# Automatic glass cutting line

**Who needs it and why**
- Flat-glass processors who cut raw sheets for windows and furniture.
- Today a crane crew fetches each sheet and a second crew scores it. One operator should run the whole job: fetch a sheet from its rack, score it to a cutting plan, and break it out by hand.

**Glass**
- Sheets up to 4200 x 2800 mm, 3 to 19 mm thick, up to 560 kg.
- Racks stand on both sides of the line, with stacks up to 700 mm deep. They lean the glass back 7° and hold its lower edge 300 mm above the floor.

**Performance**
- Scoring at up to 180 m/min in both directions, over the whole sheet, with up to 200 N on the tool.
- Score lines within ±0.25 mm of the plan.
- A new sheet on the scoring table within 60 s of the call.

**Site**
- Floor plan up to 15.5 x 6 m, without the racks and the reach to them.
- Clear hall height 3.6 m, with glass upright.
- Working height 920 mm, to suit existing trolleys.
- Total mass up to 9 t.
- 400 V three-phase, up to 25 kW; compressed air at 6 bar.
- Indoors, two shifts, with glass dust and cutting oil.

**Safety**
- Emergency stop of category 1 to IEC 60204-1. From full speed, the scoring motion stops within 0.6 m.
- A sheet that has been picked up stays held through a stop or a power cut.
- The breakout table takes a sideways push of 1 kN at working height.

**Making**
- 40 lines a year.
- We build machinery: metal and wood cutting, forming, machining, welding, painting and electrical assembly. Foundries, extruders, plastics moulders, gear cutters and drive makers supply us.

The designer's answer:

## What one sheet asks

The heaviest sheet weighs 5.5 kN. It is wanted upright at the rack, flat for scoring, and floating while it is broken. Three machines in a row do this: a loader, a scoring table and a breakout table, with a console beside them.

| Choice | Taken | Alternative, and why it loses |
|---|---|---|
| Fetching | Two sets of tilting suction arms on one travelling chassis | Overhead crane: carrying a sheet upright over the deck takes 0.92 + 2.8 = 3.72 m, above the 3.6 m hall |
| Tilt drive | Gearmotor, cranks and rods | Gearbox on the tilt axis: it must hold about 9 kN m with the arms flat. Through the cranks, 8 kN m gives 18 there |
| Feeding the scoring table | The whole belt conveyor rises through slots | Raising only the rails: each lift bends and stretches the steel-corded belts |
| Bridge drive | A servo at each end | One servo: 2550 N x 1.48 m twists the bridge, 6.3 kN on each guide block |
| Rail seats | Poured epoxy beds | Milling the welded frame: its 4986 mm side beams need a very large mill |

## Tilting glass past upright

Each set has three arms, with four 240 mm cups on each. The far set sits 248 mm along from the near one, so the sets pass each other. The arms swing through 97° to meet the racks' 7° lean.

The cranks' leverage is best with the arms flat, where the load is greatest: 208 mm at the beam against 92 mm at the crank. Its lowest ratio is 1.19, near 60°. Allowing a peak of 14 kN m at the beam, each rod sees 14 kN m / 0.208 m / 2 = 34 kN, or 47 MPa across its eye.

With a sheet upright, its weight lies about 1.05 m outside the wheels: 5.8 kN m of tipping. The chassis, estimated at 2500 kg, resists with about three times that.

Parallel links lift the cups 105 mm. Parked, the cups lie 45 mm below the loader's wheel tops.

## Scoring at 3 m/s

The belts stand 5 mm above the felt to carry glass, then sink 20 mm so that the sheet lies flat. The bridge runs on size 25 rails, the carriage on size 20.

Bridge and carriage weigh an estimated 257 kg and hold 1160 J at 3 m/s. The two shock absorbers at each end take 660 J. Switches 500 mm before them therefore limit the speed to 1.8 m/s, which leaves 420 J.

## Breaking on air

Six perforated panels float the glass. The thickest needs 0.019 x 2500 x 9.81 = 466 Pa; the blowers give 3 kPa. One lengthwise bar and two cross bars rise between the panels to open the scores. Each bar is pinned to its two rods, so it can rock while one cylinder leads.

## What each axis needs and has

| Axis | Needs | Has |
|---|---|---|
| Tilt | 5.5 kN x 1.23 m, plus arms: about 9 kN m | 9.5 kN m at worst leverage |
| Cup lift | 646 kg x 9.81 x 0.262 m = 1.66 kN m | 1.9 kN m from a 10 kN actuator |
| Loader travel | 2% of 30 kN = 0.6 kN | 180 N m / 0.08 m = 2.2 kN |
| Loader wheels | 560 kg x 1 m/s² = 0.56 kN | 60 N m / 0.07 m = 0.86 kN |
| Table belts | Friction 0.25 x 5.5 = 1.4 kN | 125 N m / 0.067 m = 1.9 kN |
| Belt lift | Glass and conveyor, 8.2 kN | Eight cylinders, 13.5 kN |
| Bridge | 257 kg x 9.8 m/s² = 2.5 kN to stop in 0.46 m | 2.55 kN peak |
| Carriage | 19 kg x 10 m/s² = 190 N | 235 N, 900 N peak |
| Tool press | 200 N | 290 N |
| Tool swivel | At most 200 N x 1.5 mm = 0.3 N m | 0.32 N m |
| Breaking bar | 5.5 kN | 8.5 kN |

## Forty lines a year: cut, fold, weld

This volume pays for few special tools, such as the desk's former.

| Pieces | Material | Process and what it asks |
|---|---|---|
| Frames, beams, rails | S235 tube | Sawn, drilled, welded; mostly square ends |
| Arm cheeks, webs, stop blocks | S235 plate | Laser cut, welded; flat outlines |
| Skirts, covers, console | S235 sheet | Laser cut, folded; one gauge per piece |
| Cranks, rods, links | S355 plate | Cut or milled to outline; bores finished to size |
| Shafts, travel wheels, pins | Mostly C45; stainless 304 for the conveyor wheels' shafts, 42CrMo4 for tilt and pivot pins | Turned or ground bar |
| Pivot bushes | Phosphor bronze | Turned, pressed in |
| Bridge beam | 6063-T6 | Extruded section, sawn and drilled |
| Carriage and head plates | 6061-T6 | Milled, anodised |
| Decks | MDF and felt | Sawn or routed, glued |
| Breaking bars | Beech | Sawn |
| Wear strips | Acetal | Routed; slotted so that they can grow |
| Console desk | ABS | Vacuum formed in one shell |

Guides, racks, servos, gearmotors, bearings, cylinders, cups, blowers and switchgear are bought.

## Cables, hoses and a safe stop

Cable carriers serve the bridge, carriage and loader, with bend radii of 135, 63 and 100 mm. Hoses hang in loops past the tilt pivots, then follow the links, so that the cup lift does not stretch them.

A stop brakes the drives under power and cuts their supply 0.5 s later. The vacuum pump and loader controls stay live. In a power cut the tank's check valves close, the release valves hold without power, and a buffered supply keeps the vacuum alarm working.

## Building and reaching it

1. Weld the cutting frame; fit belt lift, belts and deck.
2. Pour the beds against straightedges; fit rails, bridge and head.
3. Set the chassis on its rails; add control box, arms and wheel shafts.
4. Fit out the breakout table, then the console.

Grease nipples serve the rod and link pins. Two costs are accepted: the felt covers the deck screws, and a new table belt is welded in place because the conveyor frame passes through its loop.

## Against the brief

| Target | Verdict |
|---|---|
| 560 kg | Drives met, as above. Cup grip to be tested: 12 x 2300 N x friction 0.5 = 13.8 kN, 2.5 times the weight, where vacuum lifting asks for at least 2. Three cups on each arm would give 10.4 kN, only 1.9 times |
| 4200 x 2800 mm scored | Travel met: 4426 x 2820 mm. Only 10 mm is spare at each side, so how exactly the loader lays the sheet is to be tested |
| Racks both sides, 700 mm stacks | Met: 896 mm of travel on the shorter side |
| 180 m/min, 200 N | Speed met in the middle, with servos at 2700 and 4050 rpm; missed near the ends, where the bridge's last 500 mm and about the last 125 mm of the carriage allow at most 108 m/min, and slowing the bridge to that takes (3² - 1.8²) / (2 x 9.8) = 0.29 m more. Question to the buyer: may the sheet's edges be scored more slowly? If not, table and bridge must grow, so that both axes can brake beyond the glass; whether the floor's length and the bridge's drives allow it must then be checked. Force met: 290 N |
| ±0.25 mm | To be tested |
| 60 s per sheet | To be tested; the moves add up to about 45 s |
| 15.5 x 6 m floor | Met: 13.7 x 5.1 m |
| 3.6 m hall | Met: about 3.2 m with glass |
| 920 mm | Met: deck 920, raised belts and wheels 925 |
| 9 t | Estimated at 7 t; to be weighed |
| 25 kW, 6 bar | Met: 22 kW, 6 bar |
| Two shifts, glass dust and oil | Not shown. The guide blocks have wipers and the bridge's racks have guards; the life of guides, racks and belts has to be worked out, and their sealing tried in dust and oil |
| Category 1, stop in 0.6 m | Category 1 provided for. Braking takes 0.46 m by calculation; reaction time adds 3 mm for each millisecond, so the distance is to be tested. If the supply fails, the bridge's spring brakes work alone: 2 x 20 N m x 3 / 0.0318 m = 3.8 kN takes up its 1160 J in 0.31 m, and the 50 ms in which they set add 0.15 m. That leaves 0.14 m, or 47 ms, for the amplifiers to notice the failure, which is to be tested too. Brakes of 10 N m would need 0.62 m once set. Each reducer is bought for the 60 N m that its brake puts on it; the servo's peak is 41 |
| Glass held | Provided for; holding time to be tested |
| 1 kN push | End tie at 7 MPa; sway to be tested |

Other weak spots:
- The loader's wheels can skid, so a switch resets its position whenever it comes into line.
- One gap between wheel shafts is 1048 mm. Sheets must be racked so that only their tail crosses it, and a 3 mm tail sags an estimated 42 mm there, 3 mm short of the parked cups. That is too close to count as clear: the sag must be measured before release, and if the glass can touch, the cups must park lower. The parked cup bars lie only 3 mm above the arms, so that takes lower arms or shorter cup mounts.
- The guide blocks' threads are only 1.2 to 1.3 diameters deep, and the screws enter them by about one. Whether that carries preload and block loads together must be calculated before release.

The model that follows doesn't have the room to score the sheet's edges at full speed. The buyer's answer on edge speed must come before steel is cut for table and bridge.

design.py (build123d, millimetres) builds the pieces and their assembly, and ends with product, the parts list, where each made piece names the folder of its shop programs. Its other words: bodies: what moves as one, the first standing still; joins: how the copies of a body hold; joints: a tree, each at 0 in the pose drawn; stops: copies that meet at the end of a range; loops: pins that close a linkage; couples: gears, screws, belts and cables; cables: drawn only; order: each copy with the way it comes from, and how far; show: about six seconds of the product at work; stands: false if it is held, hung or bolted down; mounted: what a wall, door or bench holds; yearly: how many are made in a year; spec: the ratings, loads, sizes and flows of such a product; drives: what moves each axis; tools: tool points with their payload. Part 1 of 8:

FILE: design.py
"""Automatic glass cutting line: breakout table, cutting table with bridge, two-sided tilt loader, console.
X runs across the line toward the console, Y along it toward the loader."""
import math
from collections import defaultdict, namedtuple
from contextlib import contextmanager

from build123d import *


Tube = namedtuple("Tube", "w h wall")
Guide = namedtuple("Guide", "rail_w rail_h screw hole sink_d sink height block_w block_l pitch_along pitch_across thread")
Pillow = namedtuple("Pillow", "height length width bolts bolt foot hub body bore ring ring_l")
Worm = namedtuple("Worm", "length width foot rise motor_d motor_l bore")
Servo = namedtuple("Servo", "flange length pilot circle screw shaft shaft_l")
Ram = namedtuple("Ram", "bore stroke side length holes screw rod stud stud_l pitch")
Ball = namedtuple("Ball", "bore outside width")
Absorber = namedtuple("Absorber", "thread body stroke nose rod button flats nut")
Bore = namedtuple("Bore", "at along d depth kind sink fine", defaults=[0, 0])
Key = namedtuple("Key", "shaft side depth length")

# Stock gauges
T1, T2, T3, T5, T6, T8, T13, T16, T19, T25, T38 = 1.21, 1.9, 3.04, 4.76, 6.35, 7.94, 12.7, 15.88, 19.05, 25.4, 38.1
RUN = 0.1  # play of a pin in its bush, which closes by half of that when it is pressed in
BUSH_PRESS, PRESS = 0.06, 0.04  # interference of a bush and of a pin
RING_PRESS, SEAT_PRESS = 0.01, 0.02  # of a ball bearing on its shaft (k6) and in its housing (N7)
GRIP = 0.02  # shrink discs, taper bushes and locking collars clamp their shafts; they are drawn this tight and joined by "press"
LEAD_IN = 0.5  # chamfer on the ends of the long shafts

# Square keys: DIN 6885 on the reducers' shafts, ANSI B17.1 on the inch shafts (one size up on the lift shaft); the depth is that of the seat
BRIDGE_KEY, CARRIAGE_KEY = Key(22, 6, 3.5, 32), Key(19, 6, 3.5, 28)
CRANK_KEY, LEVER_KEY, LINK_KEY = Key(76.2, 19.05, 10.73, 85), Key(44.45, 12.7, 7.28, 90), Key(44.45, 12.7, 7.28, 19)
KEY_PLAY, KEY_ROOM, HUB_PLAY, CRANK_HUB_PLAY = 0.04, 0.2, 0.04, 0.1  # beside a key, over it, and in the bore of a keyed hub

# Screws: ISO 4762, ISO 7380, ISO 10642, ISO 4017; those on drives, guides and moving pieces go in with thread locker
PITCH = {3: 0.5, 4: 0.7, 5: 0.8, 6: 1, 8: 1.25, 10: 1.5, 12: 1.75, 16: 2, 20: 2.5}
CLEARANCE = {3: 3.4, 4: 4.5, 5: 5.5, 6: 6.6, 8: 9, 10: 11, 12: 13.5, 16: 17.5, 20: 22}
CAP_HEAD = {3: (5.5, 2.5), 4: (7, 3), 5: (8.5, 4), 6: (10, 5), 8: (13, 6), 10: (16, 8), 12: (18, 10)}  # head, key
BUTTON_HEAD = {5: (9.5, 2.75, 3), 6: (10.5, 3.3, 4)}  # head, height, key
SUNK_HEAD = {4: (8.96, 2.5), 6: (13.44, 4)}  # head, key
HEX_HEAD = {10: (16, 6.4), 12: (18, 7.5), 16: (24, 10), 20: (30, 12.5)}  # across flats, height
RIVET_NUT_D, RIVET_NUT_HEAD, RIVET_NUT_L, RIVET_NUT_THREAD = 9, 12, 13, 6.5  # M6, as set; it gives a thin wall a full thread
FOOT_NUT_H, WASHER_T, STUD_FLANGE, STUD_L, LUG_T, LUG_L, LUG_D = 18, 1, 0.8, 8, 1, 26, 7

# Bought units. Guides, bearings and motor flanges have catalogue sizes
GUIDE_25 = Guide(23, 22, 6, 7, 11, 9, 40, 48, 84, 35, 35, 6)
GUIDE_20 = Guide(20, 17.5, 5, 6, 9.5, 8.5, 30, 44, 77.5, 36, 32, 5)
GUIDE_15 = Guide(15, 15, 4, 4.5, 7.5, 5.3, 28, 34, 61.4, 26, 26, 4)
UCP205 = Pillow(36.5, 140, 38, 105, 10, 15, 34.5, 27, 25.4, 33.7, 34)
UCP215 = Pillow(82.6, 275, 74, 217, 20, 28, 80, 56, 76.2, 96, 78)
UCF209_SIDE, UCF209_BOLTS, UCF209_FOOT, UCF209_HEIGHT, UCF209_RING = 137, 105, 16, 38, 57
ACTUATOR_L, ACTUATOR_TUBE_L, ACTUATOR_TUBE_D, ACTUATOR_ROD_D, ACTUATOR_STROKE = 370, 325, 60, 35, 100  # the length is from eye to eye, with the cups parked
ACTUATOR_EYE_D, ACTUATOR_EYE_W, ACTUATOR_PIN_D, ACTUATOR_GEAR, ACTUATOR_GEAR_Z, ACTUATOR_MOTOR = 44, 30, 20, (100, 110, 90), 118, (140, 220)
TRAVEL_WORM = Worm(200, 110, 97.3, 85, 160, 250, 44.45)
FEED_WORM = Worm(150, 100, 70, 63, 170, 270, 25.4)
WORM_FOOT_T, MOTOR_TAKE_UP = 14, 14  # a chain drive's motor slides so far in the slots of its foot
FEED_SHAFT_OUT, BELT_SHAFT_OUT = 114, 80  # from the middle of the gearbox to its first sprocket
BRIDGE_SERVO = Servo(130, 220, 110, 145, 8, BRIDGE_KEY.shaft, 50)  # with its brake; the shaft is the reducer's
CARRIAGE_SERVO = Servo(80, 140, 70, 90, 6, CARRIAGE_KEY.shaft, 42)  # with its brake; pilot and shaft are the reducer's
SWIVEL_SERVO = Servo(40, 80, 30, 46, 4, 8, 25)
REDUCER_SIDE, REDUCER_PILOT, REDUCER_BOLTS, REDUCER_FLANGE = 90, 80, (116, 66), 12
CARRIAGE_REDUCER_L, CARRIAGE_REDUCER_BOLTS = 70, (96, 56)
MESH_SET = 4  # each reducer slides so far in its slots, to set its pinion into mesh
LIFT_RAM = Ram(63, 20, 75.5, 69, 56.5, 6, 16, 12, 16, 1.25)  # ISO 21287
BAR_RAM = Ram(100, 20, 113.5, 87, 89, 8, 20, 16, 18, 1.5)  # ISO 21287; two lift 8500 N, and the heaviest sheet weighs 5500
HEAD_RAM = Ram(25, 30, 40, 69, 26, 4, 10, 8, 14, 1.25)  # ISO 21287
RAM_SHOULDER = 10
COUPLING, COUPLING_H, COUPLING_SCREWS = (60, 37, 15), 29, 43  # flange, height and screw pitch of a floating rod coupling
BEARING_6001, BEARING_3204, BEARING_RLS14 = Ball(12, 28, 8), Ball(20, 47, 20.6), Ball(44.45, 95.25, 20.6)
BEARING_GEZ44, BEARING_GE40, GE40_RING_W = Ball(44.45, 71.44, 33.3), Ball(40, 62, 22), 28  # ISO 12240-1 for the GE40
CHAIN_PITCH, SPROCKET_TEETH, SPROCKET_ROOT, SPROCKET_TIP, CHAIN_W, CHAIN_H = 12.7, 15, 52.6, 66, 17, 10  # ISO 606 08B
TRIPLEX_ROW = 13.92  # ISO 606 08B-3
FOOT_D, FOOT_H, FOOT_THREAD, FOOT_STUD = 70, 16, 20, 80
SENSOR_D, SENSOR_PITCH, SENSOR_L, SWITCH_NOSE = 12, 1, 33, 52  # IEC 60947-5-2, M12 x 1
FINE = 1.5  # pitch of glands, panel controls, hose fittings and shock absorbers
BRIDGE_ABSORBER = Absorber(33, 108, 50, 81, 10, 25, 41, 8)
CARRIAGE_ABSORBER = Absorber(20, 74, 12.5, 24, 6, 17, 24, 6)
ENTRY_T, ENTRIES = 12, {"Console cable entry": (440, 56), "Trough cable entry": (165, 84), "Bridge cable entry": (140, 50), "Loader cable entry": (520, 44)}
CARD, CARD_T, CARD_HOLES, CARD_POST = (70, 60), 1.6, (60, 50), 8  # the valve board

# Decks
DECK_Z, FELT, BOARD = 920, 3, 22
BOARD_Z = DECK_Z - FELT - BOARD

# Breakout table
BREAK_L, BREAK_W, BAR_GAP = 4000, 3000, 41
PANEL_W, PANEL_L = (BREAK_W - BAR_GAP) / 2, (BREAK_L - 2 * BAR_GAP) / 3
AIR_GRID = (80, 108, 18, 12)  # pitches and counts
AIR_HOLE, FELT_HOLE = 4, 20
CHAMBER_RIM, CHAMBER_RIB, CHAMBER_PASS = 40, 44, 200
CHAMBER_Z = BOARD_Z - BOARD - T3
SPIGOT_D, SPIGOT_WALL, SPIGOT_L = 50.8, 2, 45
JOIST, JOIST_X, PANEL_SCREW_Y = Tube(50.8, 50.8, 3.2), 400, 540
BEARER = Tube(50.8, 101.6, 3.2)
BEARER_Z = CHAMBER_Z - JOIST.h - BEARER.h / 2
RAM_PLATE, RAM_REACH = 110, 60
CROSS_BAR_Y = (PANEL_L + BAR_GAP) / 2
BEARER_YS = (CROSS_BAR_Y - RAM_REACH - BEARER.w / 2, CROSS_BAR_Y + RAM_REACH + BEARER.w / 2, 1250, 1965)
TRIMMER_L = BEARER_YS[2] - BEARER_YS[1] - BEARER.w
SKIRT_X, SKIRT_Z0, SKIRT_Z1, SKIRT_LIP = 1518, 700, 855, 22
SKIRT_L = BREAK_L / 3 - 3
BEARER_L = 2 * (SKIRT_X - BEARER.w)
BREAK_FRAME_L = 2 * BEARER_YS[-1] + BEARER.w
NOSE_OUT, NOSE_LEAN, NOSE_H, EAR_H, EAR_W = 110, 24, 100, 205, 70  # the end skirt and its corner ears
BREAK_GIRDER = Tube(101.6, 101.6, 4.8)
LEG_X, LEG_DEPTH, LEG_Z0, LEG_Y = 975, 95, 20, 1640
LEG_H = BEARER_Z - BEARER.h / 2 - BREAK_GIRDER.h - LEG_Z0
CORNER_LEG_W, MIDDLE_LEG_W, LEG_TAPER, LEG_LEAN = 245, 200, 9, 16
LOW_RAIL, SIDE_RAIL_Z, END_RAIL_Z, END_RAIL_Y = Tube(50.8, 127, 3.2), 295, 245, 1705
SIDE_RAIL_X, BREAK_GIRDER_X, SOLE_Z = LEG_X - 12 - LOW_RAIL.w / 2, 940, 60
BAR_W, BAR_TOP, LONG_BAR_H, CROSS_BAR_H, CROSS_BAR_L, CROSS_BAR_X = 34, DECK_Z - 1, 94, 119, 1390, 765
CARRIER, CARRIER_L, CROSS_RAM_X = Tube(50.8, 50.8, 4.8), 2800, 740
SHOE_L, BAR_PIN_D, BAR_PIN_GRIP = 110, 12, CARRIER.w + 0.8
ROD_EYE_D, ROD_EYE_L, ROD_EYE_PIN, ROD_EYE_OUT, ROD_EYE_HOLE = 22.225, 55, 42, 12.7, 25  # from its foot to the pin and to the tube; its hole in the tube
SHELF, SHELF_Y, BLOWER_X = (480, 560), 255, 450
BLOWER_D, BLOWER_W, BLOWER_Z, BLOWER_BOLTS = 320, 120, 175, (200, 140)

# Cutting table
TABLE_Y0, TABLE_Y1, TABLE_W = 4230, 9140, 3040
TABLE_Y, STRIP_L = (TABLE_Y0 + TABLE_Y1) / 2, TABLE_Y1 - TABLE_Y0
BELT_PITCH, BELT_W, BELT_T, BELT_SLOT = 630, 40, 3, 46
BELT_XS = [(i - 1.5) * BELT_PITCH for i in range(4)]
INNER_STRIP_W, OUTER_STRIP_W = BELT_PITCH - BELT_SLOT, TABLE_W / 2 - BELT_XS[-1] - BELT_SLOT / 2
DECK_SCREWS = (6, 850)  # along each edge of a strip: count and pitch
SIDE_BEAM, SIDE_X, SIDE_VENT_D = Tube(101.6, 177.8, 6.35), 1510, 36
END_BEAM, LIFT_GAP = Tube(76.2, 50.8, 3.2), 5
SIDE_BEAM_L = TABLE_Y1 - TABLE_Y0 + END_BEAM.w
STRINGER, STRINGER_OFF, STRINGER_L = Tube(50.8, 177.8, 3.2), 80, 4820
BED_Z = BOARD_Z - SIDE_BEAM.h
CROSS_MEMBER, CROSS_MEMBER_L, CROSS_PITCH = Tube(76.2, 127, 4.8), 2880, 796
CROSS_YS = [TABLE_Y + i * CROSS_PITCH for i in range(-3, 4)]
TABLE_GIRDER, TABLE_GIRDER_X = Tube(152.4, 152.4, 4.8), 1250
TABLE_GIRDER_L = 6 * CROSS_PITCH + CROSS_MEMBER.w
TABLE_LEG_PITCH, TABLE_LEG_Z0, TABLE_SOLE = 1915, 70, 170
TABLE_LEG_H = BED_Z - CROSS_MEMBER.h - TABLE_GIRDER.h - TABLE_LEG_Z0
STRETCHER, STRETCHER_Z = Tube(101.6, 203.2, 4.8), 270
PULLEY_D, PULLEY_W, AXLE_COLLAR_D = 131.8, 42, 25  # T10, 42 teeth
PEDESTAL_XS, BELT_MOTOR_PLATE, VALVE_PLATE = (-1090, -150, 150, 1090), (180, 300), (200, 200)
BELT_TOP = DECK_Z + 5  # with the lift frame raised
PULLEY_Z, DRIVE_Y, IDLER_Y = BELT_TOP - BELT_T - PULLEY_D / 2, CROSS_YS[-1], 4085
BELT_SHAFT_L, BELT_CHAIN_X, FORK_GAP, FORK_H = 2260, -80, 48, 38
FORK_REACH = TABLE_Y0 - END_BEAM.w - IDLER_Y
LIFT_RAIL, LIFT_RAIL_L = Tube(38.1, 50.8, 3.2), 4760
WEAR_STRIP_L, WEAR_STRIP_T, WEAR_RAMP, WEAR_SINK = LIFT_RAIL_L / 2 - 1, 20, (110, 8), (12.7, 15)  # ramp: long, deep; screw sink: across, deep
WEAR_SCREW_YS, WEAR_HOLE = range(-1150, 1100, 440), 6.6
WEAR_SLOT, WEAR_GROWTH = 5.6, 8  # the first screw locates the strip; the others lie in slots, so that it can grow
LIFT_RAIL_TOP = BELT_TOP - BELT_T - WEAR_STRIP_T
BELT_RIB, BELT_GROOVE = (6, 4), (7, 5)  # the belt's K6 tracking rib, and its groove in pulleys and wear strips; both are drawn square
GUIDE_T, GUIDE_EAR, GUIDE_PLAY = 20, 22, 0.8  # of the lift frame's guides
TAKE_UP, TAKE_UP_RISE, TAKE_UP_SCREW_L = (12.7, 25.4, 38), 11, 90
LIFT_BEAM_L, LIFT_BEAM_Z, STIRRUP_W = 2240, 685, 90
TROUGH_W, TROUGH_Z0, TROUGH_Z1, TROUGH_L, TROUGH_RAKE, TROUGH_TOE = 175, 235, 395, 2095, 80, 20
TROUGH_INLET_Y, TROUGH_NOSE = 230, 220  # where the cables come up through its floor, and how far it runs on behind the apron
APRON_RIB, APRON_RIB_L = Tube(50.8, 25.4, 3.2), 1600
APRON_Y0, APRON_L, APRON_Z0, APRON_BAND, APRON_H, APRON_NOSE = 4140, 2450, 140, 140, 300, 490

# Bridge
BRIDGE_Y, BRIDGE_REACH, BRIDGE_BLOCK_Y, LONG_RAIL_Z = 4610, 4250, 150, 840
LONG_RAIL_Y = TABLE_Y1 - SIDE_BEAM_L / 2
BRIDGE_RANGE = (2 * (LONG_RAIL_Y - BRIDGE_Y) - BRIDGE_REACH, BRIDGE_REACH)
BRIDGE_TRAVEL = BRIDGE_RANGE[1] - BRIDGE_RANGE[0]
LONG_RAIL_L, LONG_RACK_L, BED_T = 4930, 4625, 8  # the blocks stay on their rails through the shock absorbers' stroke
RAIL_BED_W, RAIL_SHOULDER = 40, 3
RACK_FLANGE = (23, 8)
RACK_W, RACK_H, LONG_RACK_X = 24, 22, 1480  # module 2, helical; the height is to the pitch line
BRIDGE_PINION_D, CARRIAGE_PINION_D, MESH_GAP = 63.66, 42.44, 0.2  # 30 and 20 teeth
PINION_HUB_L, PINION_SCREW = 14, 6
PINION_Z = BED_Z - BED_T - RACK_H - MESH_GAP - BRIDGE_PINION_D / 2
GUARD_H, GUARD_Z = 63.5, 715
ABSORBER_X, ABSORBER_Z, STOP_BLOCK, STOP_BLOCK_RIM = 1480, 595, (170, 115), 35
BRIDGE_STRIKER, CARRIAGE_STRIKER, CARRIAGE_STRIKER_AT = (95, 101.6, 25.4), (44, 25.4, 25.4), (82, 25)
SLOW_ZONE = 500  # the switch meets its cam so far before the shock absorber; the servos stop the bridge from full speed in 460
TRIP_CAM, SWITCH_Y, SWITCH_Z = (9.525, SLOW_ZONE + BRIDGE_ABSORBER.stroke, 19.05), -212, 785  # the switch passes 2.4 off its cam
END_PLATE_X, END_PLATE_W = SIDE_X + BED_T + GUIDE_25.height, 466
COVER_DEPTH, COVER_TOE, COVER_Z0, COVER_KNEE, COVER_Z1 = 166, 70, 480, 660, 1150
BEAM_W, BEAM_H, BEAM_TOP, BEAM_BOLTS = 200, 120, 1105, (168, 88)
DUCT_W, DUCT_Z0, DUCT_Z1 = 82, 975, 1132
CARRIER_LANE, CARRIER_PITCH, CARRIER_WINDOW_Y, CARRIER_WINDOW_Z = 121, 14, 157, 530  # where the cables enter the end plate
WIDE_CARRIER, NARROW_CARRIER, CARRIER_SIDE = (150, 40, 44), (78, 36, 24), 11  # end brackets of the cable carriers: wide, long, high
BRIDGE_BEND, CARRIAGE_BEND, LOADER_BEND = 135, 63, 100  # their bend radii, 7.5 cable diameters and more
TOW_ARM, TOW_ARM_Y = (222, 50.8, 15.875), 40
CARRIAGE_X, CARRIAGE_REACH, CARRIAGE_W = 1075, 1410, 264
CROSS_RAIL_L, CROSS_RAIL_Y, CROSS_RACK_Y, CARRIAGE_BLOCK_X = 3110, 65, -6, 85
CARRIAGE_PINION_Y = CROSS_RACK_Y + RACK_H / 2 + MESH_GAP + CARRIAGE_PINION_D / 2
CARRIAGE_Z, CARRIAGE_FRONT, CARRIAGE_BACK = BEAM_TOP + GUIDE_20.height, -90, 190

# Hood and scoring head, from the underside of the carriage plate over the middle of the beam
HOOD_KNEE, HOOD_LEAN = 115, 14
HOOD_SIDE = [(-92, 0), (190, 0), (200, -57), (343, -57), (450, 16), (422, 142), (24, 322), (-92, 128)]
HOOD_WRAP = [(-78, 22), (-78, 125), (29, 304), (410, 132), (434, 22)]
HEAD_PLATE_W, HEAD_PLATE_Z0, HEAD_PLATE_Z1 = 140, -110, 60
HEAD_RAIL_L, HEAD_RAIL_Z, HEAD_BLOCK_Z = 150, -20, 5
SLIDE_W, SLIDE_Z0 = 60, -135
SLIDE_Y, SLIDE_Z1 = CARRIAGE_BACK + T16 + GUIDE_15.height, HEAD_PLATE_Z1 + T8 - RAM_SHOULDER
HOUSING_D, HOUSING_H, HOUSING_SCREWS = 48, 50, (44, 18)
TOOL_Y, TOOL_Z = SLIDE_Y + T16 + HOUSING_D / 2, DECK_Z + HEAD_RAM.stroke + 1
SPINDLE_NOSE_D, SPINDLE_NOSE_L, HOLDER_D, HOLDER_IN = 16, 30, 6, 14
SCORING_WHEEL_D, SCORING_WHEEL_T, SCORING_TRAIL = 5.6, 1.08, 1.5
SWIVEL_CENTRES, SWIVEL_PULLEY_D, SWIVEL_BELT_W = 60, 24, 9
FLAT = 0.5  # depth of the flats under the set screws of wheel holder and motor pulley

# Loader: chassis and wheel deck, from its middle on the floor
LOADER_X, LOADER_Y, TRACK_Y = -170, 11550, 1200
FLOOR_RAIL, FLOOR_RAIL_L, SOLE_W, SOLE_T, CHOCK_L, CHOCK_H = 50.8, 3920, 120.65, 9.525, 40, 15.875
TRAVEL_WHEEL_D, TRAVEL_FLANGE_D, TRAVEL_TREAD, TRAVEL_FLANGE, TRAVEL_HUB, TRAVEL_HUB_L = 160, 184, 54, 10, 76, 34
AXLE_BOSS_D, AXLE_BOSS_L = 120, 26
AXLE_D, AXLE_Z = TRAVEL_WORM.bore, SOLE_T + FLOOR_RAIL + TRAVEL_WHEEL_D / 2
GIRDER_L, GIRDER_W, GIRDER_Z0, GIRDER_Z1 = 2720, 177.8, 66, 263
TIE, TIE_X, TIE_Z = Tube(152.4, 152.4, 6.35), 620, 150
TIE_L = 2 * TRACK_Y - GIRDER_W
AXLE_X = TIE_X + TIE.w / 2 + T13 + TRAVEL_WORM.foot
TRAVEL = FLOOR_RAIL_L / 2 - CHOCK_L - math.sqrt(CHOCK_H * (TRAVEL_WHEEL_D - CHOCK_H)) - AXLE_X
TRAVEL_MOTOR_Y = -600  # on its axle, clear of the far lift actuator and its cable loop
FLOOR_Z, VACUUM_Y = 110, 990  # top of the machinery floor, places of the vacuum pump and tank
TRAY_X, TRAY_L, TRAY_W, TRAY_H, LOADER_CARRIER_Y = -600, 1400, 270, 35, -1466  # the floor tray of the cable carrier
HOME_SWITCH_X, HOME_GAP, HOME_LEAD_Z = -100, 2.4, 150  # between the cranks; the switch meets the end of its cam where the loader is in line with the table
SHAFT_D, SHAFT_L, SHAFT_Z, WHEEL_D, WHEEL_W = UCP205.bore, 2740, 855, 140, 30
WHEEL_HUB_D, WHEEL_HUB_L = SHAFT_D + 24, 16
WHEEL_XS = (-1240, -950, -475, 0, 475, 950, 1240)
# Sheets are racked with their front edge over the second shaft or ahead of it, so that only their tail crosses the wide gap behind it.
# Each lies as evenly on its arms as that allows, the largest with its edge over the first shaft.
SHAFT_LINKS = (22.5, 82.5, 22.5, 59.5, 22.5, 22.5, 59.5, 22.5)  # chain pitches from shaft to shaft; the half makes each chain's link count even
SHAFT_YS = [-2074 + CHAIN_PITCH * sum(SHAFT_LINKS[:i]) for i in range(9)]
DROP_LINKS = 24.5
DROP_CENTRES = DROP_LINKS * CHAIN_PITCH
JACK_Z, JACK_ROW, JACK_PIN_D = SHAFT_Z - DROP_CENTRES, 24, 20
JACK_L = 2 * JACK_ROW + CHAIN_W + 3
JACK_FLANGE_D, JACK_HOLE = 48, 20  # its M10 screw has 5 of play each way in the post
DECK_BEAM, DECK_BEAM_X, DECK_BEAM_L = Tube(203.2, 76.2, 4.8), 670, 4150
DECK_BEAM_TOP = JACK_Z - FEED_WORM.foot - T13
STOOL = Tube(152.4, 101.6, 4.8)
POST_X, PLAIN_POST, DRIVE_POST = 735, Tube(50.8, 50.8, 3.2), Tube(50.8, 101.6, 4.8)
POST_H = SHAFT_Z - UCP205.height - T13 - DECK_BEAM_TOP
CASE_W, CASE_DEPTH, CASE_Z0, CASE_Z1, JACK_COLLAR = 96, 35 + T2, 590, 902, 7
DROP_CHAIN_X = DRIVE_POST.w / 2 - POST_X + JACK_COLLAR + 0.25 + JACK_L / 2 - JACK_ROW
CHAIN_GUARD_W, CHAIN_GUARD_EDGE, CHAIN_GUARD_SPLAY, GUARD_POST_X, GUARD_POST_L = 90, -67, 60, 15, 125  # from the posts' face and the jacks' axes
CHAIN_GUARD_ROOF = DECK_BEAM_TOP + GUARD_POST_L + T1 - JACK_Z
CHAIN_GUARD_L = (SHAFT_YS[-1] - SHAFT_YS[0] + CASE_W) / 2
TENSIONER_L, TENSIONER_H = 90, JACK_Z - DECK_BEAM_TOP - SPROCKET_ROOT / 2 - CHAIN_H - 0.05
STOP_PLATE = (84, 140)
BOX_L, BOX_W, BOX_H, BOX_FLANGE, BOX_SCREWS, LID_LIP, LID_PLAY = 570, 376, 397, 30, 480, 16, 3.5  # the loader's control box
BOX_Z, BOX_CABLE_Z, BOX_VENTS, BOX_ALARM = FLOOR_Z + T8, DECK_BEAM_TOP + 7, [(-160, 265), (160, 265)], (230, 215)
EARTH_TERMINAL = 33  # from the middle of its terminal block

# Loader: tilting beam and arms, from the tilt axis; X points along the arm
PIVOT_X, PIVOT_Z, TILT_RANGE, FAR_TILT = 1240, 510, 97, 63.3
TILT_BEAM, TILT_BEAM_L, TILT_BEAM_AT = Tube(254, 203.2, 6.35), 3400, (42.8, -16.6)
TILT_BEAM_R, TILT_GAP = 25, T38
TILT_TOP, TILT_UNDER = TILT_BEAM_AT[1] + TILT_BEAM.h / 2, TILT_BEAM_AT[1] - TILT_BEAM.h / 2
TILT_INNER, TILT_OUTER = TILT_BEAM_AT[0] + TILT_BEAM.w / 2, TILT_BEAM_AT[0] - TILT_BEAM.w / 2
TILT_END_L = TILT_BEAM_L / 2 - TRACK_Y - TILT_GAP / 2
BEAM_NOSE_X, BEAM_NOSE_EDGE, BEAM_NOSE_CHIN = -186, -24, -156  # its face, its edges on the tube, and its lower corner
BEAM_NOSE = [(BEAM_NOSE_EDGE, TILT_UNDER), (BEAM_NOSE_CHIN, TILT_UNDER), (BEAM_NOSE_X, -45), (BEAM_NOSE_X, 10), (-170, 60), (-129, TILT_TOP), (BEAM_NOSE_EDGE, TILT_TOP)]
HATCH_W, NOSE_SEAM, NOSE_SCREW_X, NOSE_SCREW_YS = 400, 1, -42, (240, 690, 1140, 1660)
HAND_HOLE_D, BEAM_CAP_SCREWS = 120, (185, 135)
BRACKET_EYE_R, BRACKET_NECK, BRACKET_LEAN, BRACKET_KNEE_R, BRACKET_PLAY = 50, 260, -29, 40, 8
BRACKET_FOOT, BRACKET_HORN, NOSE_SWEEP = (-110, 330), (-168, -128), 206
PIVOT_SHOULDER_D, PIVOT_FLANGE_D, PIVOT_FLANGE_T, PIVOT_SCREWS, PIVOT_FLOAT = 48, 90, 8, 50, 0.5
CRANK_SHAFT_D, LEVER_TOP = CRANK_KEY.shaft, -6
LEVER_R, LEVER_ANGLE, LEVER_Y = 260, -130, TRACK_Y + GIRDER_W / 2 + 22
CRANK_X, CRANK_R, ROD_L, TILT_PIN_D, TILT_BUSH_D, EYE_R = 900, 210, 875, 35, 42, 40
LINK_PLAY = 1
PIN_COLLAR_D, PIN_COLLAR, ROD_GRIP = 70, 6, T19 + 2 * LINK_PLAY
CRANK_Z, CRANK_HUB_D, CRANK_HUB_L = GIRDER_Z1 + UCP215.height - PIVOT_Z, 130, 90
BOLT_PAD, BEARING_STOP, STOP_SCREW_L = 50, (19, 50.8, 31.75), 25
TILT_GEAR_Y, TILT_GEAR_R, TILT_GEAR_W, TILT_GEAR_CENTRES, TILT_GEAR_BOLTS = 720, 170, 220, 340, (520, 290)
ARM_PITCH, ARM_W, ARM_TOP, ARM_TIP = 1320, 76.2, 232, 1635
ARM_SHIFT = {"far": -248, "near": 0}
LIFT_SIDE, ACTUATOR_OFF, LIFT_PEDESTAL_OFF = {"far": 1, "near": -1}, 190, 90  # beside the middle arm
ARM_BELLY = [(TILT_INNER, -50), (800, 180, 1500), (1460, 125, 30), (ARM_TIP, 172)]
ARM_HEEL = [(-20, TILT_TOP), (-20, 200, 80), (90, 280, 80), (250, 280, 30), (335, ARM_TOP, 30), (ARM_TIP, ARM_TOP)]
HEEL_TIE_D, HEEL_TIE_L, HEEL_TIE_AT = 31.75, 100, (10, 115)
LINK_L, LINK_REST, LIFT_RANGE, LINK_Z = 270, 14, 25, 195
ROOT_LINK_X, TIP_LINK_X = 130, 1570
LINK_DX, LINK_DZ = LINK_L * math.cos(math.radians(LINK_REST)), LINK_L * math.sin(math.radians(LINK_REST))
LIFT_SHAFT_D, BOSS_D, LINK_PIN_D, LINK_BUSH_D = BEARING_GEZ44.bore, 94, 16, 22
LIFT_LEVER_R, LIFT_LEVER_REST, ACTUATOR_LEAN = 200, -14, 5
CLEVIS_GRIP = ACTUATOR_EYE_W + 2 * (LINK_PLAY + T19)
LEVER_HUB_D, LEVER_HUB_OFF = 80, ACTUATOR_OFF + 4
LIFT_SHAFT_L = 2 * ARM_PITCH + 140
LINK_GRIP = ARM_W + 2 * (LINK_PLAY + T19)
LINK_OFF, KEY_ENTRY = (LINK_GRIP - T19) / 2, 2  # each key is laid into its seat so far beside its hub, and pushed in
CUP_BAR, CUP_BAR_X0, CUP_BAR_L = Tube(ARM_W, 50.8, 6.35), 360, 1710
CUP_XS, CUP_D, CUP_H, CUP_STEM, CUP_THREAD = (720, 975, 1230, 1910), 240, 48, 36, 20  # parked, the cups lie 45 under the wheel tops; the tail of a 3 mm sheet sags 42 there
CUP_BOSS_D, CUP_BOSS_H, SENSOR_TAB, SENSOR_OUT = 44.45, 22, (30, 70), 17

# Console, from the middle of its footprint; the doors face +X
CONSOLE_X, CONSOLE_Y, CONSOLE_D, CONSOLE_W, CORNER_X, CORNER_Y = 2692, 4990, 496, 1470, 155, 85
PLINTH_H, WALL_H, JAMB, TOE_NOTCH = 155, 842, 25, (120, 55)
WALL_Z = PLINTH_H + T3
DESK_Z = WALL_Z + WALL_H + T3
DESK_T, DESK_SEAT, DESK_SKIRT, DESK_DRAFT, DESK_R = 4, 4, 5, 3, 10  # the desk's sizes are those of its inside
DESK_RIM_RS = (5.5, 9)  # inside and outside
SHOULDER_H, SHOULDER_SLOPES = 42, (35, 32, 27, 32, 35, 65)  # end, corner, front, corner, end and back
LEDGE_H, LEDGE_HALF, RECESS_X, RECESS_HALF, DESK_FLARE, STEP_SLOPE = 14, 315, -15, 318, 11, 45
DOOR_GAP, DOOR_LIP, DOOR_PIVOT, DOOR_PIN_D, DOOR_PIN_L = 4, 24, 13, 6, 3.5
DOOR_STRIP, LOCK_BARREL_D, LOCK_SQUARE, LOCK_CAM_L = (3, 25.4, 700), 22, 8, 52
DOOR_W, DOOR_H = CONSOLE_W / 2 - CORNER_Y - JAMB - 1.5 * DOOR_GAP, WALL_H - 2 * DOOR_GAP
HANDLE_Y, HANDLE_Z = DOOR_W / 2 - 60, 472  # on its door
BUTTON_ZS, BUTTON_PITCH, BUTTON_THREAD, STOP_BARREL = (545, 700, 855), 92, 22, 15  # IEC 60947-5-1 22 mm mounting
COLUMN_X, COLUMN_D, COLUMN_H, COLUMN_SCREWS = -100, 114.3, 176, 56
MONITOR_W, MONITOR_H, MONITOR_T, MONITOR_LEAN, MONITOR_AT, VESA = 610, 460, 85, 12, (45, 1228), 100

UP, DOWN, EAST, WEST, NORTH, SOUTH = (0, 0, 1), (0, 0, -1), (1, 0, 0), (-1, 0, 0), (0, 1, 0), (0, -1, 0)
BOTH = (-1, 1)
ON, UNDER = (Align.CENTER, Align.CENTER, Align.MIN), (Align.CENTER, Align.CENTER, Align.MAX)
HOLES = defaultdict(list)  # each piece's drilled holes; the screws, pins and studs of the layout enter them


# ---------------------------------------------------------------- Sketches and features that many pieces share

def tan(angle):
    return math.tan(math.radians(angle))


def polar(radius, angle):
    return radius * math.cos(math.radians(angle)), radius * math.sin(math.radians(angle))


def spaced(count, pitch):
    return [(i - (count - 1) / 2) * pitch for i in range(count)]


def corners(width, height):
    return [(i * width / 2, j * height / 2) for i in BOTH for j in BOTH]


def bend_radius(t):
    return math.ceil(1.25 * t)


def outline(points):
    """A polygon; a third number rounds that corner."""
    if sum(a[0] * b[1] - a[1] * b[0] for a, b in zip(points, [*points[1:], points[0]])) < 0:
        points = points[::-1]
    with BuildSketch() as sketch:
        Polygon(*[p[:2] for p in points], align=None)
        for x, y, radius in (p for p in points if len(p) == 3):
            fillet(sketch.vertices().sort_by_distance((x, y, 0))[0], radius)
    return sketch.sketch


def strip(points, t):
    """The section of a folded sheet that lies to the left of the points; a third number is that face's radius."""
    ways = [(Vector(*b[:2]) - Vector(*a[:2])).normalized() for a, b in zip(points, points[1:])]
    face, back = [], []
    for p, before, after in zip(points, [ways[0], *ways], [*ways, ways[-1]]):
        shift = Vector(-before.Y - after.Y, before.X + after.X) * (t / (1 + before.dot(after)))
        face.append(p[:2])
        back.append((p[0] + shift.X, p[1] + shift.Y))
        if before is not after:
            left = before.cross(after).Z > 0
            radius = p[2] if len(p) == 3 else bend_radius(t) + t * left
            face[-1] += (radius,)
            back[-1] += (radius - t if left else radius + t,)
    return outline(face + back[::-1])


def tube_section(tube, radius=None):
    radius = radius or 2 * tube.wall
    with BuildSketch() as sketch:
        RectangleRounded(tube.w, tube.h, radius)
        RectangleRounded(tube.w - 2 * tube.wall, tube.h - 2 * tube.wall, radius - tube.wall, mode=Mode.SUBTRACT)
    return sketch.sketch


def lever_outline(length, big, small):
    """Two eyes of these radii along X, and the tangents between them."""
    angle = math.degrees(math.acos((big - small) / length))
    (ax, ay), (bx, by) = polar(big, angle), polar(small, angle)
    with BuildSketch() as sketch:
        with BuildLine():
            ThreePointArc((ax, ay), (-big, 0), (ax, -ay))
            Line((ax, -ay), (length + bx, -by))
            ThreePointArc((length + bx, -by), (length + small, 0), (length + bx, by))
            Line((length + bx, by), (ax, ay))
        make_face()
    return sketch.sketch


def tray(plane, points, t, depth, folded, relief=0):
    """A sheet on the plane, its points anticlockwise, with a square flange on each edge listed in folded; the flanges end `relief` short."""
    setback, count = bend_radius(t) + t, len(points)
    ways = [(Vector(*points[(i + 1) % count]) - Vector(*points[i])).normalized() for i in range(count)]
    inset = [setback * (i in folded) for i in range(count)]
    base = [Vector(*points[i]) + (ways[i] * inset[i - 1] - ways[i - 1] * inset[i]) / ways[i - 1].cross(ways[i]).Z for i in range(count)]
    extrude(plane * outline([(p.X, p.Y) for p in base]), amount=t)
    with BuildSketch() as flange:
        with Locations((0, setback)):
            Circle(setback)
            Circle(setback - t, mode=Mode.SUBTRACT)
        Rectangle(setback, setback, align=(Align.MAX, Align.MIN), mode=Mode.INTERSECT)
        with Locations((-setback, setback)):
            Rectangle(t, depth - setback, align=Align.MIN)
    for i in folded:
        start, end = base[i] + ways[i] * (t + relief), base[(i + 1) % count] - ways[i] * (t + relief)
        section = Plane(start, x_dir=(-ways[i].Y, ways[i].X, 0), z_dir=ways[i])
        extrude(plane.location * section.location * flange.sketch, amount=(end - start).length)


def bush_profile(bore, outside, length, edge=0.5):
    r, big, h = bore / 2, outside / 2, length / 2
    return [(r + edge, -h), (big - edge, -h), (big, edge - h), (big, h - edge), (big - edge, h), (r + edge, h), (r, h - edge), (r, edge - h)]


def circlip_sizes(d):
    """DIN 471: groove diameter, groove width, thickness, width of the ring, height of the lugs."""
    return {12: (11.5, 1.1, 1, 1.8, 3.3), 16: (15.2, 1.1, 1, 2.2, 3.7), 20: (19, 1.3, 1.2, 2.6, 4), 35: (33, 1.6, 1.5, 3.9, 5.6)}[d]


def grooved_end(d, grip, seat=0):
    """A pin's shank from z = 0: a press seat, the running length, and a circlip groove behind the grip."""
    groove, width = circlip_sizes(d)[:2]
    r, end = (d - RUN) / 2, grip + width + 4
    start = [((d + PRESS) / 2, 0), ((d + PRESS) / 2, seat - 2), (r, seat - 1)] if seat else [(r, 0)]
    return [*start, (r, grip), (groove / 2, grip), (groove / 2, grip + width), (r, grip + width), (r, end - 1), (r - 1, end), (0, end)]


def pitch_of(hole):
    return hole.fine or PITCH[hole.d]


def tap_drill(hole):
    """Diameter and depth of the hole under a thread."""
    return round(hole.d - pitch_of(hole) + 0.01, 1), round(hole.depth + 3 * pitch_of(hole), 2)


def drill_holes(name):
    """Cuts the piece's holes: plain, countersunk, or tapped over a deeper tap drill."""
    for hole in HOLES[name]:
        r, (core, deep) = hole.d / 2, tap_drill(hole) if hole.kind == "tapped" else (hole.d, hole.depth)
        mouth = [(hole.sink / 2, 0), (r, hole.sink / 2 - r)] if hole.sink else [(r, 0)]
        step = [(core / 2, hole.depth), (core / 2, deep)] if hole.kind == "tapped" else []
        section = outline([(0, 0), *mouth, (r, hole.depth), *step, (0, deep + 0.3 * core)])
        revolve(Plane(hole.at, z_dir=hole.along).location * (Plane.XZ * section), Axis(hole.at, hole.along), mode=Mode.SUBTRACT)


def key_socket(z, key, depth):
    with BuildSketch(Plane.XY.offset(z)) as socket:
        RegularPolygon(key / 2, 6, major_radius=False)
    extrude(socket.sketch, amount=-depth, mode=Mode.SUBTRACT)


def key_top(key):
    return key.shaft / 2 - key.depth + key.side


def keyway(key, plane=Plane.XY):
    """Cuts a hub's keyway along the plane's normal, on the side of its X axis."""
    with BuildSketch(plane) as slot:
        Rectangle(key_top(key) + KEY_ROOM, key.side, align=(Align.MIN, Align.CENTER))
    extrude(slot.sketch, amount=2 * key.length, both=True, mode=Mode.SUBTRACT)


def ground_shaft(name, plane, d, length):
    """From ground bar, h6, with a lead-in at each end."""
    with BuildPart() as part:
        with BuildSketch(plane):
            Circle(d / 2)
        extrude(amount=length / 2, both=True)
        chamfer(part.edges().filter_by(GeomType.CIRCLE), LEAD_IN)
        drill_holes(name)
    return part.part


def keyed_shaft(length, key, seats):
    """A ground shaft along Y, with a keyseat on top between each pair of places."""
    with BuildPart() as part:
        add(ground_shaft(None, Plane.XZ, key.shaft, length))
        with BuildSketch(Plane.XY.offset(key.shaft / 2 - key.depth)):
            for start, end in seats:
                with Locations((0, (start + end) / 2)):
                    SlotCenterToCenter(end - start, key.side, rotation=90)
        extrude(amount=key.side, mode=Mode.SUBTRACT)
    return part.part


# ---------------------------------------------------------------- Breakout table


def leg_outline(width, front, back):
    """A leg's face, which widens upward by these two angles."""
    return [(-width / 2, 0), (width / 2, 0), (width / 2 + LEG_H * tan(back), LEG_H), (-width / 2 - LEG_H * tan(front), LEG_H)]


def make_left_corner_leg():
    with BuildPart() as part:
        tray(Plane.YZ, leg_outline(CORNER_LEG_W, LEG_LEAN, LEG_TAPER), T5, LEG_DEPTH, (1, 3))
    return part.part


def make_right_corner_leg():
    with BuildPart() as part:
        tray(Plane.YZ, leg_outline(CORNER_LEG_W, LEG_TAPER, LEG_LEAN), T5, LEG_DEPTH, (1, 3))
    return part.part


def make_middle_leg():
    with BuildPart() as part:
        tray(Plane.YZ, leg_outline(MIDDLE_LEG_W, LEG_TAPER, LEG_TAPER), T5, LEG_DEPTH, (1, 3))
    return part.part


def make_leg_sole():
    # Takes the levelling foot inside a leg.
    with BuildPart() as part:
        with BuildSketch():
            Rectangle(LEG_DEPTH - T5, MIDDLE_LEG_W - 40)
        extrude(amount=T25)
        drill_holes("Leg sole")
    return part.part


SIDE_RAIL_L = LEG_Y - (CORNER_LEG_W + MIDDLE_LEG_W) / 2 - 2 * (SIDE_RAIL_Z - LEG_Z0) * tan(LEG_TAPER)


def make_side_rail():
    # Mitred to the taper of the legs.
    with BuildPart() as part:
        extrude(Plane.XZ * tube_section(LOW_RAIL), amount=SIDE_RAIL_L, both=True)
        for side in BOTH:
            split(bisect_by=Plane((0, side * SIDE_RAIL_L / 2, 0), z_dir=(0, -side, -tan(LEG_TAPER))))
    return part.part


def make_end_rail():
    # One from each corner leg; they are butt welded in the middle.
    with BuildPart() as part:
        extrude(Plane.YZ * tube_section(LOW_RAIL), amount=(LEG_X - T5) / 2, both=True)
    return part.part


def make_shelf_rail():
    with BuildPart() as part:
        extrude(Plane.YZ * tube_section(JOIST), amount=(2 * SIDE_RAIL_X - LOW_RAIL.w) / 2, both=True)
    return part.part


def make_blower_shelf():
    with BuildPart() as part:
        with BuildSketch():
            Rectangle(*SHELF)
        extrude(amount=T8)
        drill_holes("Blower shelf")
    return part.part


def make_breakout_girder():
    with BuildPart() as part:
        extrude(Plane.XZ * tube_section(BREAK_GIRDER), amount=BREAK_FRAME_L / 2, both=True)
    return part.part


def make_bearer():
    with BuildPart() as part:
        extrude(Plane.YZ * tube_section(BEARER), amount=BEARER_L / 2, both=True)
        drill_holes("Bearer")
    return part.part


def make_edge_tube():
    with BuildPart() as part:
        extrude(Plane.XZ * tube_section(BEARER), amount=BREAK_FRAME_L / 2, both=True)
        drill_holes("Edge tube")
    return part.part


def make_joist():
    with BuildPart() as part:
        extrude(Plane.XZ * tube_section(JOIST), amount=(PANEL_L - 20) / 2, both=True)
        drill_holes("Joist")
    return part.part


def make_trimmer():
    # Two of them, between two bearers, carry a cylinder of the long bar.
    with BuildPart() as part:
        extrude(Plane.XZ * tube_section(BEARER), amount=TRIMMER_L / 2, both=True)
    return part.part


def make_bar_cylinder_plate():
    # Welded along two edges; a breaking bar's cylinder hangs under it.
    with BuildPart() as part:
        with BuildSketch():
            Rectangle(2 * RAM_REACH, 2 * RAM_REACH)
            Circle(BAR_RAM.rod / 2 + 2, mode=Mode.SUBTRACT)
        extrude(amount=T8)
        drill_holes("Bar cylinder plate")
    return part.part


def make_cylinder_plate():
    # A cylinder of the belt lift hangs under it.
    with BuildPart() as part:
        with BuildSketch():
            Rectangle(RAM_PLATE, RAM_PLATE)
            with Locations((0, RAM_REACH - RAM_PLATE / 2)):
                Circle(LIFT_RAM.rod / 2 + 2, mode=Mode.SUBTRACT)
        extrude(amount=T8)
        drill_holes("Cylinder plate")
    return part.part


def make_chamber_floor():
    with BuildPart() as part:
        with BuildSketch():
            Rectangle(PANEL_W, PANEL_L)
            Circle(SPIGOT_D / 2 - SPIGOT_WALL, mode=Mode.SUBTRACT)
        extrude(amount=T3)
        drill_holes("Chamber floor")
    return part.part


def make_air_spigot():
    with BuildPart() as part:
        with BuildSketch():
            Circle(SPIGOT_D / 2)
            Circle(SPIGOT_D / 2 - SPIGOT_WALL, mode=Mode.SUBTRACT)
        extrude(amount=-SPIGOT_L)
    return part.part


def make_chamber_rim():
    # The wall of an air chamber; two broken ribs carry the panel over the joists.
    with BuildPart() as part:
        with BuildSketch() as plan:
            Rectangle(PANEL_W, PANEL_L)
            Rectangle(PANEL_W - 2 * CHAMBER_RIM, PANEL_L - 2 * CHAMBER_RIM, mode=Mode.SUBTRACT)
            with GridLocations(2 * JOIST_X, (PANEL_L + CHAMBER_PASS) / 2, 2, 2):
                Rectangle(CHAMBER_RIB, (PANEL_L - CHAMBER_PASS) / 2)
            fillet(plan.face().inner_wires()[0].vertices(), 10)
        extrude(amount=BOARD)
        drill_holes("Chamber rim")
    return part.part


def make_air_panel():
    with BuildPart() as part:
        with BuildSketch():
            Rectangle(PANEL_W, PANEL_L)
            with GridLocations(*AIR_GRID):
                Circle(AIR_HOLE / 2, mode=Mode.SUBTRACT)
        extrude(amount=BOARD)
        drill_holes("Air panel")
    return part.part


def make_panel_felt():
    with BuildPart() as part:
        with BuildSketch():
            Rectangle(PANEL_W, PANEL_L)
            with GridLocations(*AIR_GRID):
                Circle(FELT_HOLE / 2, mode=Mode.SUBTRACT)
        extrude(amount=FELT)
    return part.part


def make_long_breaking_bar():
    with BuildPart() as part:
        with BuildSketch(Plane.XZ):
            Rectangle(BAR_W, LONG_BAR_H)
        extrude(amount=BREAK_L / 2, both=True)
        drill_holes("Long breaking bar")
    return part.part


def make_cross_breaking_bar():
    with BuildPart() as part:
        with BuildSketch(Plane.YZ):
            Rectangle(BAR_W, CROSS_BAR_H)
        extrude(amount=CROSS_BAR_L / 2, both=True)
        drill_holes("Cross breaking bar")
    return part.part


def make_bar_carrier():
    # Joins the halves of a cross bar under the long bar.
    with BuildPart() as part:
        extrude(Plane.YZ * tube_section(CARRIER), amount=CARRIER_L / 2, both=True)
        drill_holes("Bar carrier")
    return part.part


def make_rod_eye():
    # On a piston rod, and pinned inside a carrier or shoe, so that the bar rocks freely while one cylinder leads the other.
    with BuildPart() as part:
        with BuildSketch():
            Circle(ROD_EYE_D / 2)
        extrude(amount=ROD_EYE_L / 2, both=True)
        drill_holes("Rod eye")
    return part.part


BAR_PIN_PROFILE = [(0, -4), (8, -4), (9, -3), (9, 0), *grooved_end(BAR_PIN_D, BAR_PIN_GRIP, CARRIER.wall + 2)]


def make_bar_pin():
    with BuildPart() as part:
        revolve(Plane.XZ * outline(BAR_PIN_PROFILE), Axis.Z)
    return part.part


def make_bar_shoe():
    # Takes a rod eye under the long bar.
    with BuildPart() as part:
        extrude(Plane.XZ * tube_section(CARRIER), amount=SHOE_L / 2, both=True)
        drill_holes("Bar shoe")
    return part.part


def make_side_skirt():
    with BuildPart() as part:
        section = strip([(-SKIRT_LIP, SKIRT_Z0), (T2, SKIRT_Z0), (T2, SKIRT_Z1), (-SKIRT_LIP, SKIRT_Z1)], T2)
        extrude(Plane.XZ * section, amount=SKIRT_L / 2, both=True)
        drill_holes("Side skirt")
    return part.part


END_SKIRT_L = SKIRT_X + T2 - EAR_W - 1


def make_end_skirt():
    # Leans back; its foot is screwed under the last bearer.
    with BuildPart() as part:
        section = strip([(NOSE_H * tan(NOSE_LEAN), NOSE_H), (0, 0), (NOSE_OUT + 55, 0)], T3)
        extrude(Plane.YZ * section, amount=END_SKIRT_L / 2, both=True)
        with Locations(*[(side * (BREAK_GIRDER_X - END_SKIRT_L / 2), NOSE_OUT + 55) for side in BOTH]):
            Box(BREAK_GIRDER.w + 10, 100, 3 * T3, mode=Mode.SUBTRACT)  # clears the girder
        drill_holes("End skirt")
    return part.part


EAR_SIDE = [(0, 0), (NOSE_OUT - 2, 0), (NOSE_OUT - 2, EAR_H), (EAR_H * tan(NOSE_LEAN), EAR_H)]


def make_left_skirt_ear():
    with BuildPart() as part:
        tray(Plane.YZ, EAR_SIDE, T3, EAR_W, (3,))
    return part.part


def make_right_skirt_ear():
    with BuildPart() as part:
        tray(Plane.YZ, EAR_SIDE, T3, EAR_W, (3,))
        mirror(about=Plane.YZ, mode=Mode.REPLACE)
    return part.part


# ---------------------------------------------------------------- Cutting table


def make_table_leg():
    with BuildPart() as part:
        extrude(tube_section(TABLE_GIRDER), amount=TABLE_LEG_H / 2, both=True)
        drill_holes("Table leg")
    return part.part


def make_table_sole():
    with BuildPart() as part:
        with BuildSketch():
            RectangleRounded(TABLE_SOLE, TABLE_SOLE, 10)
        extrude(amount=T25)
        drill_holes("Table sole")
    return part.part


def make_cross_stretcher():
    with BuildPart() as part:
        extrude(Plane.YZ * tube_section(STRETCHER), amount=(2 * TABLE_GIRDER_X - TABLE_GIRDER.w) / 2, both=True)
    return part.part


def make_long_stretcher():
    with BuildPart() as part:
        extrude(Plane.XZ * tube_section(STRETCHER), amount=(TABLE_LEG_PITCH - TABLE_GIRDER.h) / 2, both=True)
    return part.part


def make_table_girder():
    with BuildPart() as part:
        extrude(Plane.XZ * tube_section(TABLE_GIRDER), amount=TABLE_GIRDER_L / 2, both=True)
    return part.part


def make_cross_member():
    with BuildPart() as part:
        extrude(Plane.YZ * tube_section(CROSS_MEMBER), amount=CROSS_MEMBER_L / 2, both=True)
        drill_holes("Cross member")
    return part.part

def make_side_beam():
    # Carries a guide rail and a rack on cast beds; their holes are drilled in the welded frame.
    with BuildPart() as part:
        extrude(Plane.XZ * tube_section(SIDE_BEAM), amount=SIDE_BEAM_L / 2, both=True)
        drill_holes("Side beam")
    return part.part


def make_side_beam_cap():
    with BuildPart() as part:
        with BuildSketch():
            RectangleRounded(SIDE_BEAM.w, SIDE_BEAM.h, 2 * SIDE_BEAM.wall)
            Circle(SIDE_VENT_D / 2, mode=Mode.SUBTRACT)
        extrude(amount=T3)
    return part.part


def make_table_girder_cap():
    with BuildPart() as part:
        with BuildSketch():
            RectangleRounded(TABLE_GIRDER.w, TABLE_GIRDER.h, 2 * TABLE_GIRDER.wall)
        extrude(amount=T3)
    return part.part


def make_cross_member_cap():
    with BuildPart() as part:
        with BuildSketch():
            RectangleRounded(CROSS_MEMBER.h, CROSS_MEMBER.w, 2 * CROSS_MEMBER.wall)
        extrude(amount=T3)
    return part.part


def make_stringer():
    with BuildPart() as part:
        extrude(Plane.XZ * tube_section(STRINGER), amount=STRINGER_L / 2, both=True)
        drill_holes("Stringer")
    return part.part


def make_end_beam():
    # The front of the lift frame; it carries the idlers.
    with BuildPart() as part:
        extrude(Plane.YZ * tube_section(END_BEAM), amount=SIDE_X - SIDE_BEAM.w - LIFT_GAP, both=True)
    return part.part


def make_idler_fork():
    # The axle is drawn along its slot to tension the belt, and clamped.
    with BuildPart() as part:
        reach, half = FORK_REACH, FORK_H / 2
        extrude(Plane.YZ * outline([(-half, -half, 12), (reach, -half), (reach, half), (-half, half, 12)]), amount=T8 / 2, both=True)
        with BuildSketch(Plane.YZ):
            SlotOverall(26, CLEARANCE[8])
        extrude(amount=T8, both=True, mode=Mode.SUBTRACT)
    return part.part


def make_take_up_block():
    # Under an axle's clamp screw; its own screw pushes on the end beam, to tension the belt and square the axle.
    with BuildPart() as part:
        with BuildSketch():
            Rectangle(*TAKE_UP[:2])
        extrude(amount=TAKE_UP[2] / 2, both=True)
        drill_holes("Take up block")
    return part.part


STIRRUP_Z, PEDESTAL_TOP = LIFT_BEAM_Z + CARRIER.h / 2, PULLEY_Z - UCP205.height - T13


def make_bearing_pedestal():
    # Stands on the last lift beam, and reaches over the last cross member to a bearing of the belt shaft.
    with BuildPart() as part:
        foot, half, clear = -CROSS_MEMBER.w / 2 - RAM_REACH, UCP205.length / 2, BED_Z + LIFT_RAM.stroke + LIFT_GAP
        side = [(foot - CARRIER.w / 2, STIRRUP_Z), (foot + CARRIER.w / 2, STIRRUP_Z), (-CROSS_MEMBER.w / 2 - LIFT_GAP, clear, 20), (half, PEDESTAL_TOP - 20, 10),
                (half, PEDESTAL_TOP), (-half, PEDESTAL_TOP), (foot - CARRIER.w / 2, clear + 15, 20)]
        extrude(Plane.YZ * outline(side), amount=T19 / 2, both=True)
    return part.part


def make_belt_motor_plate():
    # Under the last lift beam.
    with BuildPart() as part:
        with BuildSketch():
            RectangleRounded(*BELT_MOTOR_PLATE, 10, align=(Align.CENTER, Align.MAX))
        extrude(amount=-T19)
        drill_holes("Belt motor plate")
    return part.part


def make_valve_plate():
    # Under a cross member; it carries the belt lift's valve island.
    with BuildPart() as part:
        with BuildSketch():
            RectangleRounded(*VALVE_PLATE, 10, align=(Align.CENTER, Align.MIN))
        extrude(amount=-T8)
        drill_holes("Valve plate")
    return part.part


def make_stop_block():
    # Laps an end cross member, and holds a shock absorber under the rack.
    with BuildPart() as part:
        with BuildSketch(Plane.XZ):
            with Locations((STOP_BLOCK_RIM, -STOP_BLOCK_RIM)):
                RectangleRounded(*STOP_BLOCK, 10, align=(Align.MAX, Align.MIN))
            Circle(BRIDGE_ABSORBER.thread / 2 + 0.5, mode=Mode.SUBTRACT)
        extrude(amount=T19 / 2, both=True)
    return part.part


def make_trip_cam():
    with BuildPart() as part:
        with BuildSketch(Plane.XZ):
            Rectangle(TRIP_CAM[0], TRIP_CAM[2])
        extrude(amount=TRIP_CAM[1] / 2, both=True)
    return part.part


def make_lift_beam():
    with BuildPart() as part:
        extrude(Plane.YZ * tube_section(CARRIER), amount=LIFT_BEAM_L / 2, both=True)
        drill_holes("Lift beam")
    return part.part


def make_lift_beam_cap():
    with BuildPart() as part:
        with BuildSketch():
            RectangleRounded(CARRIER.w, CARRIER.h, 2 * CARRIER.wall)
        extrude(amount=T3)
    return part.part


def make_lift_guide():
    # On a cross member; a corner of the lift frame slides in its notch, so that the belts' drag stays off the piston rods.
    with BuildPart() as part:
        face = RAM_REACH - CARRIER.w / 2 - GUIDE_PLAY
        plan = [(-60, 0), (100, 0), (100, GUIDE_EAR), (30, GUIDE_EAR, 5), (30, face + 40, 5), (0, face + 40, 5), (0, face), (-60, face, 5)]
        extrude(outline(plan), amount=GUIDE_T / 2, both=True)
        drill_holes("Lift guide")
    return part.part


def make_stirrup():
    # Carries a lift rail; the belt's return run passes through it.
    with BuildPart() as part:
        with BuildSketch(Plane.XZ):
            Rectangle(STIRRUP_W, LIFT_RAIL_TOP - LIFT_RAIL.h - STIRRUP_Z, align=(Align.CENTER, Align.MIN))
            with Locations((0, PULLEY_Z - PULLEY_D / 2 - BELT_T - STIRRUP_Z)):
                RectangleRounded(BELT_W + 12, 36, 8, mode=Mode.SUBTRACT)
        extrude(amount=T16 / 2, both=True)
    return part.part


def make_lift_rail():
    with BuildPart() as part:
        extrude(Plane.XZ * tube_section(LIFT_RAIL), amount=LIFT_RAIL_L / 2, both=True)
        drill_holes("Lift rail")
    return part.part


def make_wear_strip():
    # The belt slides on it, its rib in the groove; the ramp at the outer end leads it on.
    with BuildPart() as part:
        end, (run, drop) = WEAR_STRIP_L / 2, WEAR_RAMP
        side = [(-end, 0), (end, 0), (end, WEAR_STRIP_T - drop), (end - run, WEAR_STRIP_T), (-end, WEAR_STRIP_T)]
        extrude(Plane.YZ * outline(side), amount=BELT_W / 2, both=True)
        with Locations((0, 0, WEAR_STRIP_T)):
            Box(BELT_GROOVE[0], WEAR_STRIP_L, BELT_GROOVE[1], align=UNDER, mode=Mode.SUBTRACT)
            with Locations((0, WEAR_SCREW_YS[0])):
                CounterBoreHole(WEAR_HOLE / 2, WEAR_SINK[0] / 2, WEAR_SINK[1])
        for width, depth in (WEAR_SINK, (WEAR_SLOT, WEAR_STRIP_T)):
            with BuildSketch(Plane.XY.offset(WEAR_STRIP_T)):
                with Locations(*[(0, y) for y in WEAR_SCREW_YS[1:]]):
                    SlotCenterToCenter(WEAR_GROWTH, width, rotation=90)
            extrude(amount=-depth, mode=Mode.SUBTRACT)
    return part.part


def make_belt_shaft():
    return ground_shaft("Belt shaft", Plane.YZ, SHAFT_D, BELT_SHAFT_L)


def pulley_profile(bore):
    """A table belt's pulley, with the groove that tracks the belt."""
    ring, rim, half, root = bush_profile(bore, PULLEY_D, PULLEY_W, 1), PULLEY_D / 2, BELT_GROOVE[0] / 2, PULLEY_D / 2 - BELT_GROOVE[1]
    return [*ring[:3], (rim, -half), (root, -half), (root, half), (rim, half), *ring[3:]]


IDLER_PULLEY_PROFILE = [(20, -PULLEY_W / 2), *pulley_profile(BEARING_3204.outside - SEAT_PRESS)[1:-1],
                        ((BEARING_3204.outside - SEAT_PRESS) / 2, -BEARING_3204.width / 2), (20, -BEARING_3204.width / 2)]


def make_idler_pulley():
    with BuildPart() as part:
        revolve(Plane.XZ * outline(IDLER_PULLEY_PROFILE), Axis.Z)
    return part.part


IDLER_AXLE_PROFILE = [(0, -FORK_GAP / 2), (AXLE_COLLAR_D / 2, -FORK_GAP / 2), (AXLE_COLLAR_D / 2, -BEARING_3204.width / 2),
                      ((BEARING_3204.bore + RING_PRESS) / 2, -BEARING_3204.width / 2), ((BEARING_3204.bore + RING_PRESS) / 2, FORK_GAP / 2 - 1),
                      (BEARING_3204.bore / 2 - 1, FORK_GAP / 2), (0, FORK_GAP / 2)]


def make_idler_axle():
    with BuildPart() as part:
        revolve(Plane.XZ * outline(IDLER_AXLE_PROFILE), Axis.Z)
        drill_holes("Idler axle")
    return part.part


IDLER_SPACER_PROFILE = bush_profile(BEARING_3204.bore + 0.1, AXLE_COLLAR_D, (FORK_GAP - BEARING_3204.width) / 2, 0.3)


def make_idler_spacer():
    # Keeps the bearing against the axle's collar.
    with BuildPart() as part:
        revolve(Plane.XZ * outline(IDLER_SPACER_PROFILE), Axis.Z)
    return part.part


def make_inner_deck_board():
    # Sawn from a long board, in one length.
    with BuildPart() as part:
        Box(INNER_STRIP_W, STRIP_L, BOARD, align=ON)
        drill_holes("Inner deck board")
    return part.part


def make_inner_deck_felt():
    with BuildPart() as part:
        with BuildSketch():
            Rectangle(INNER_STRIP_W, STRIP_L)
        extrude(amount=FELT)
    return part.part
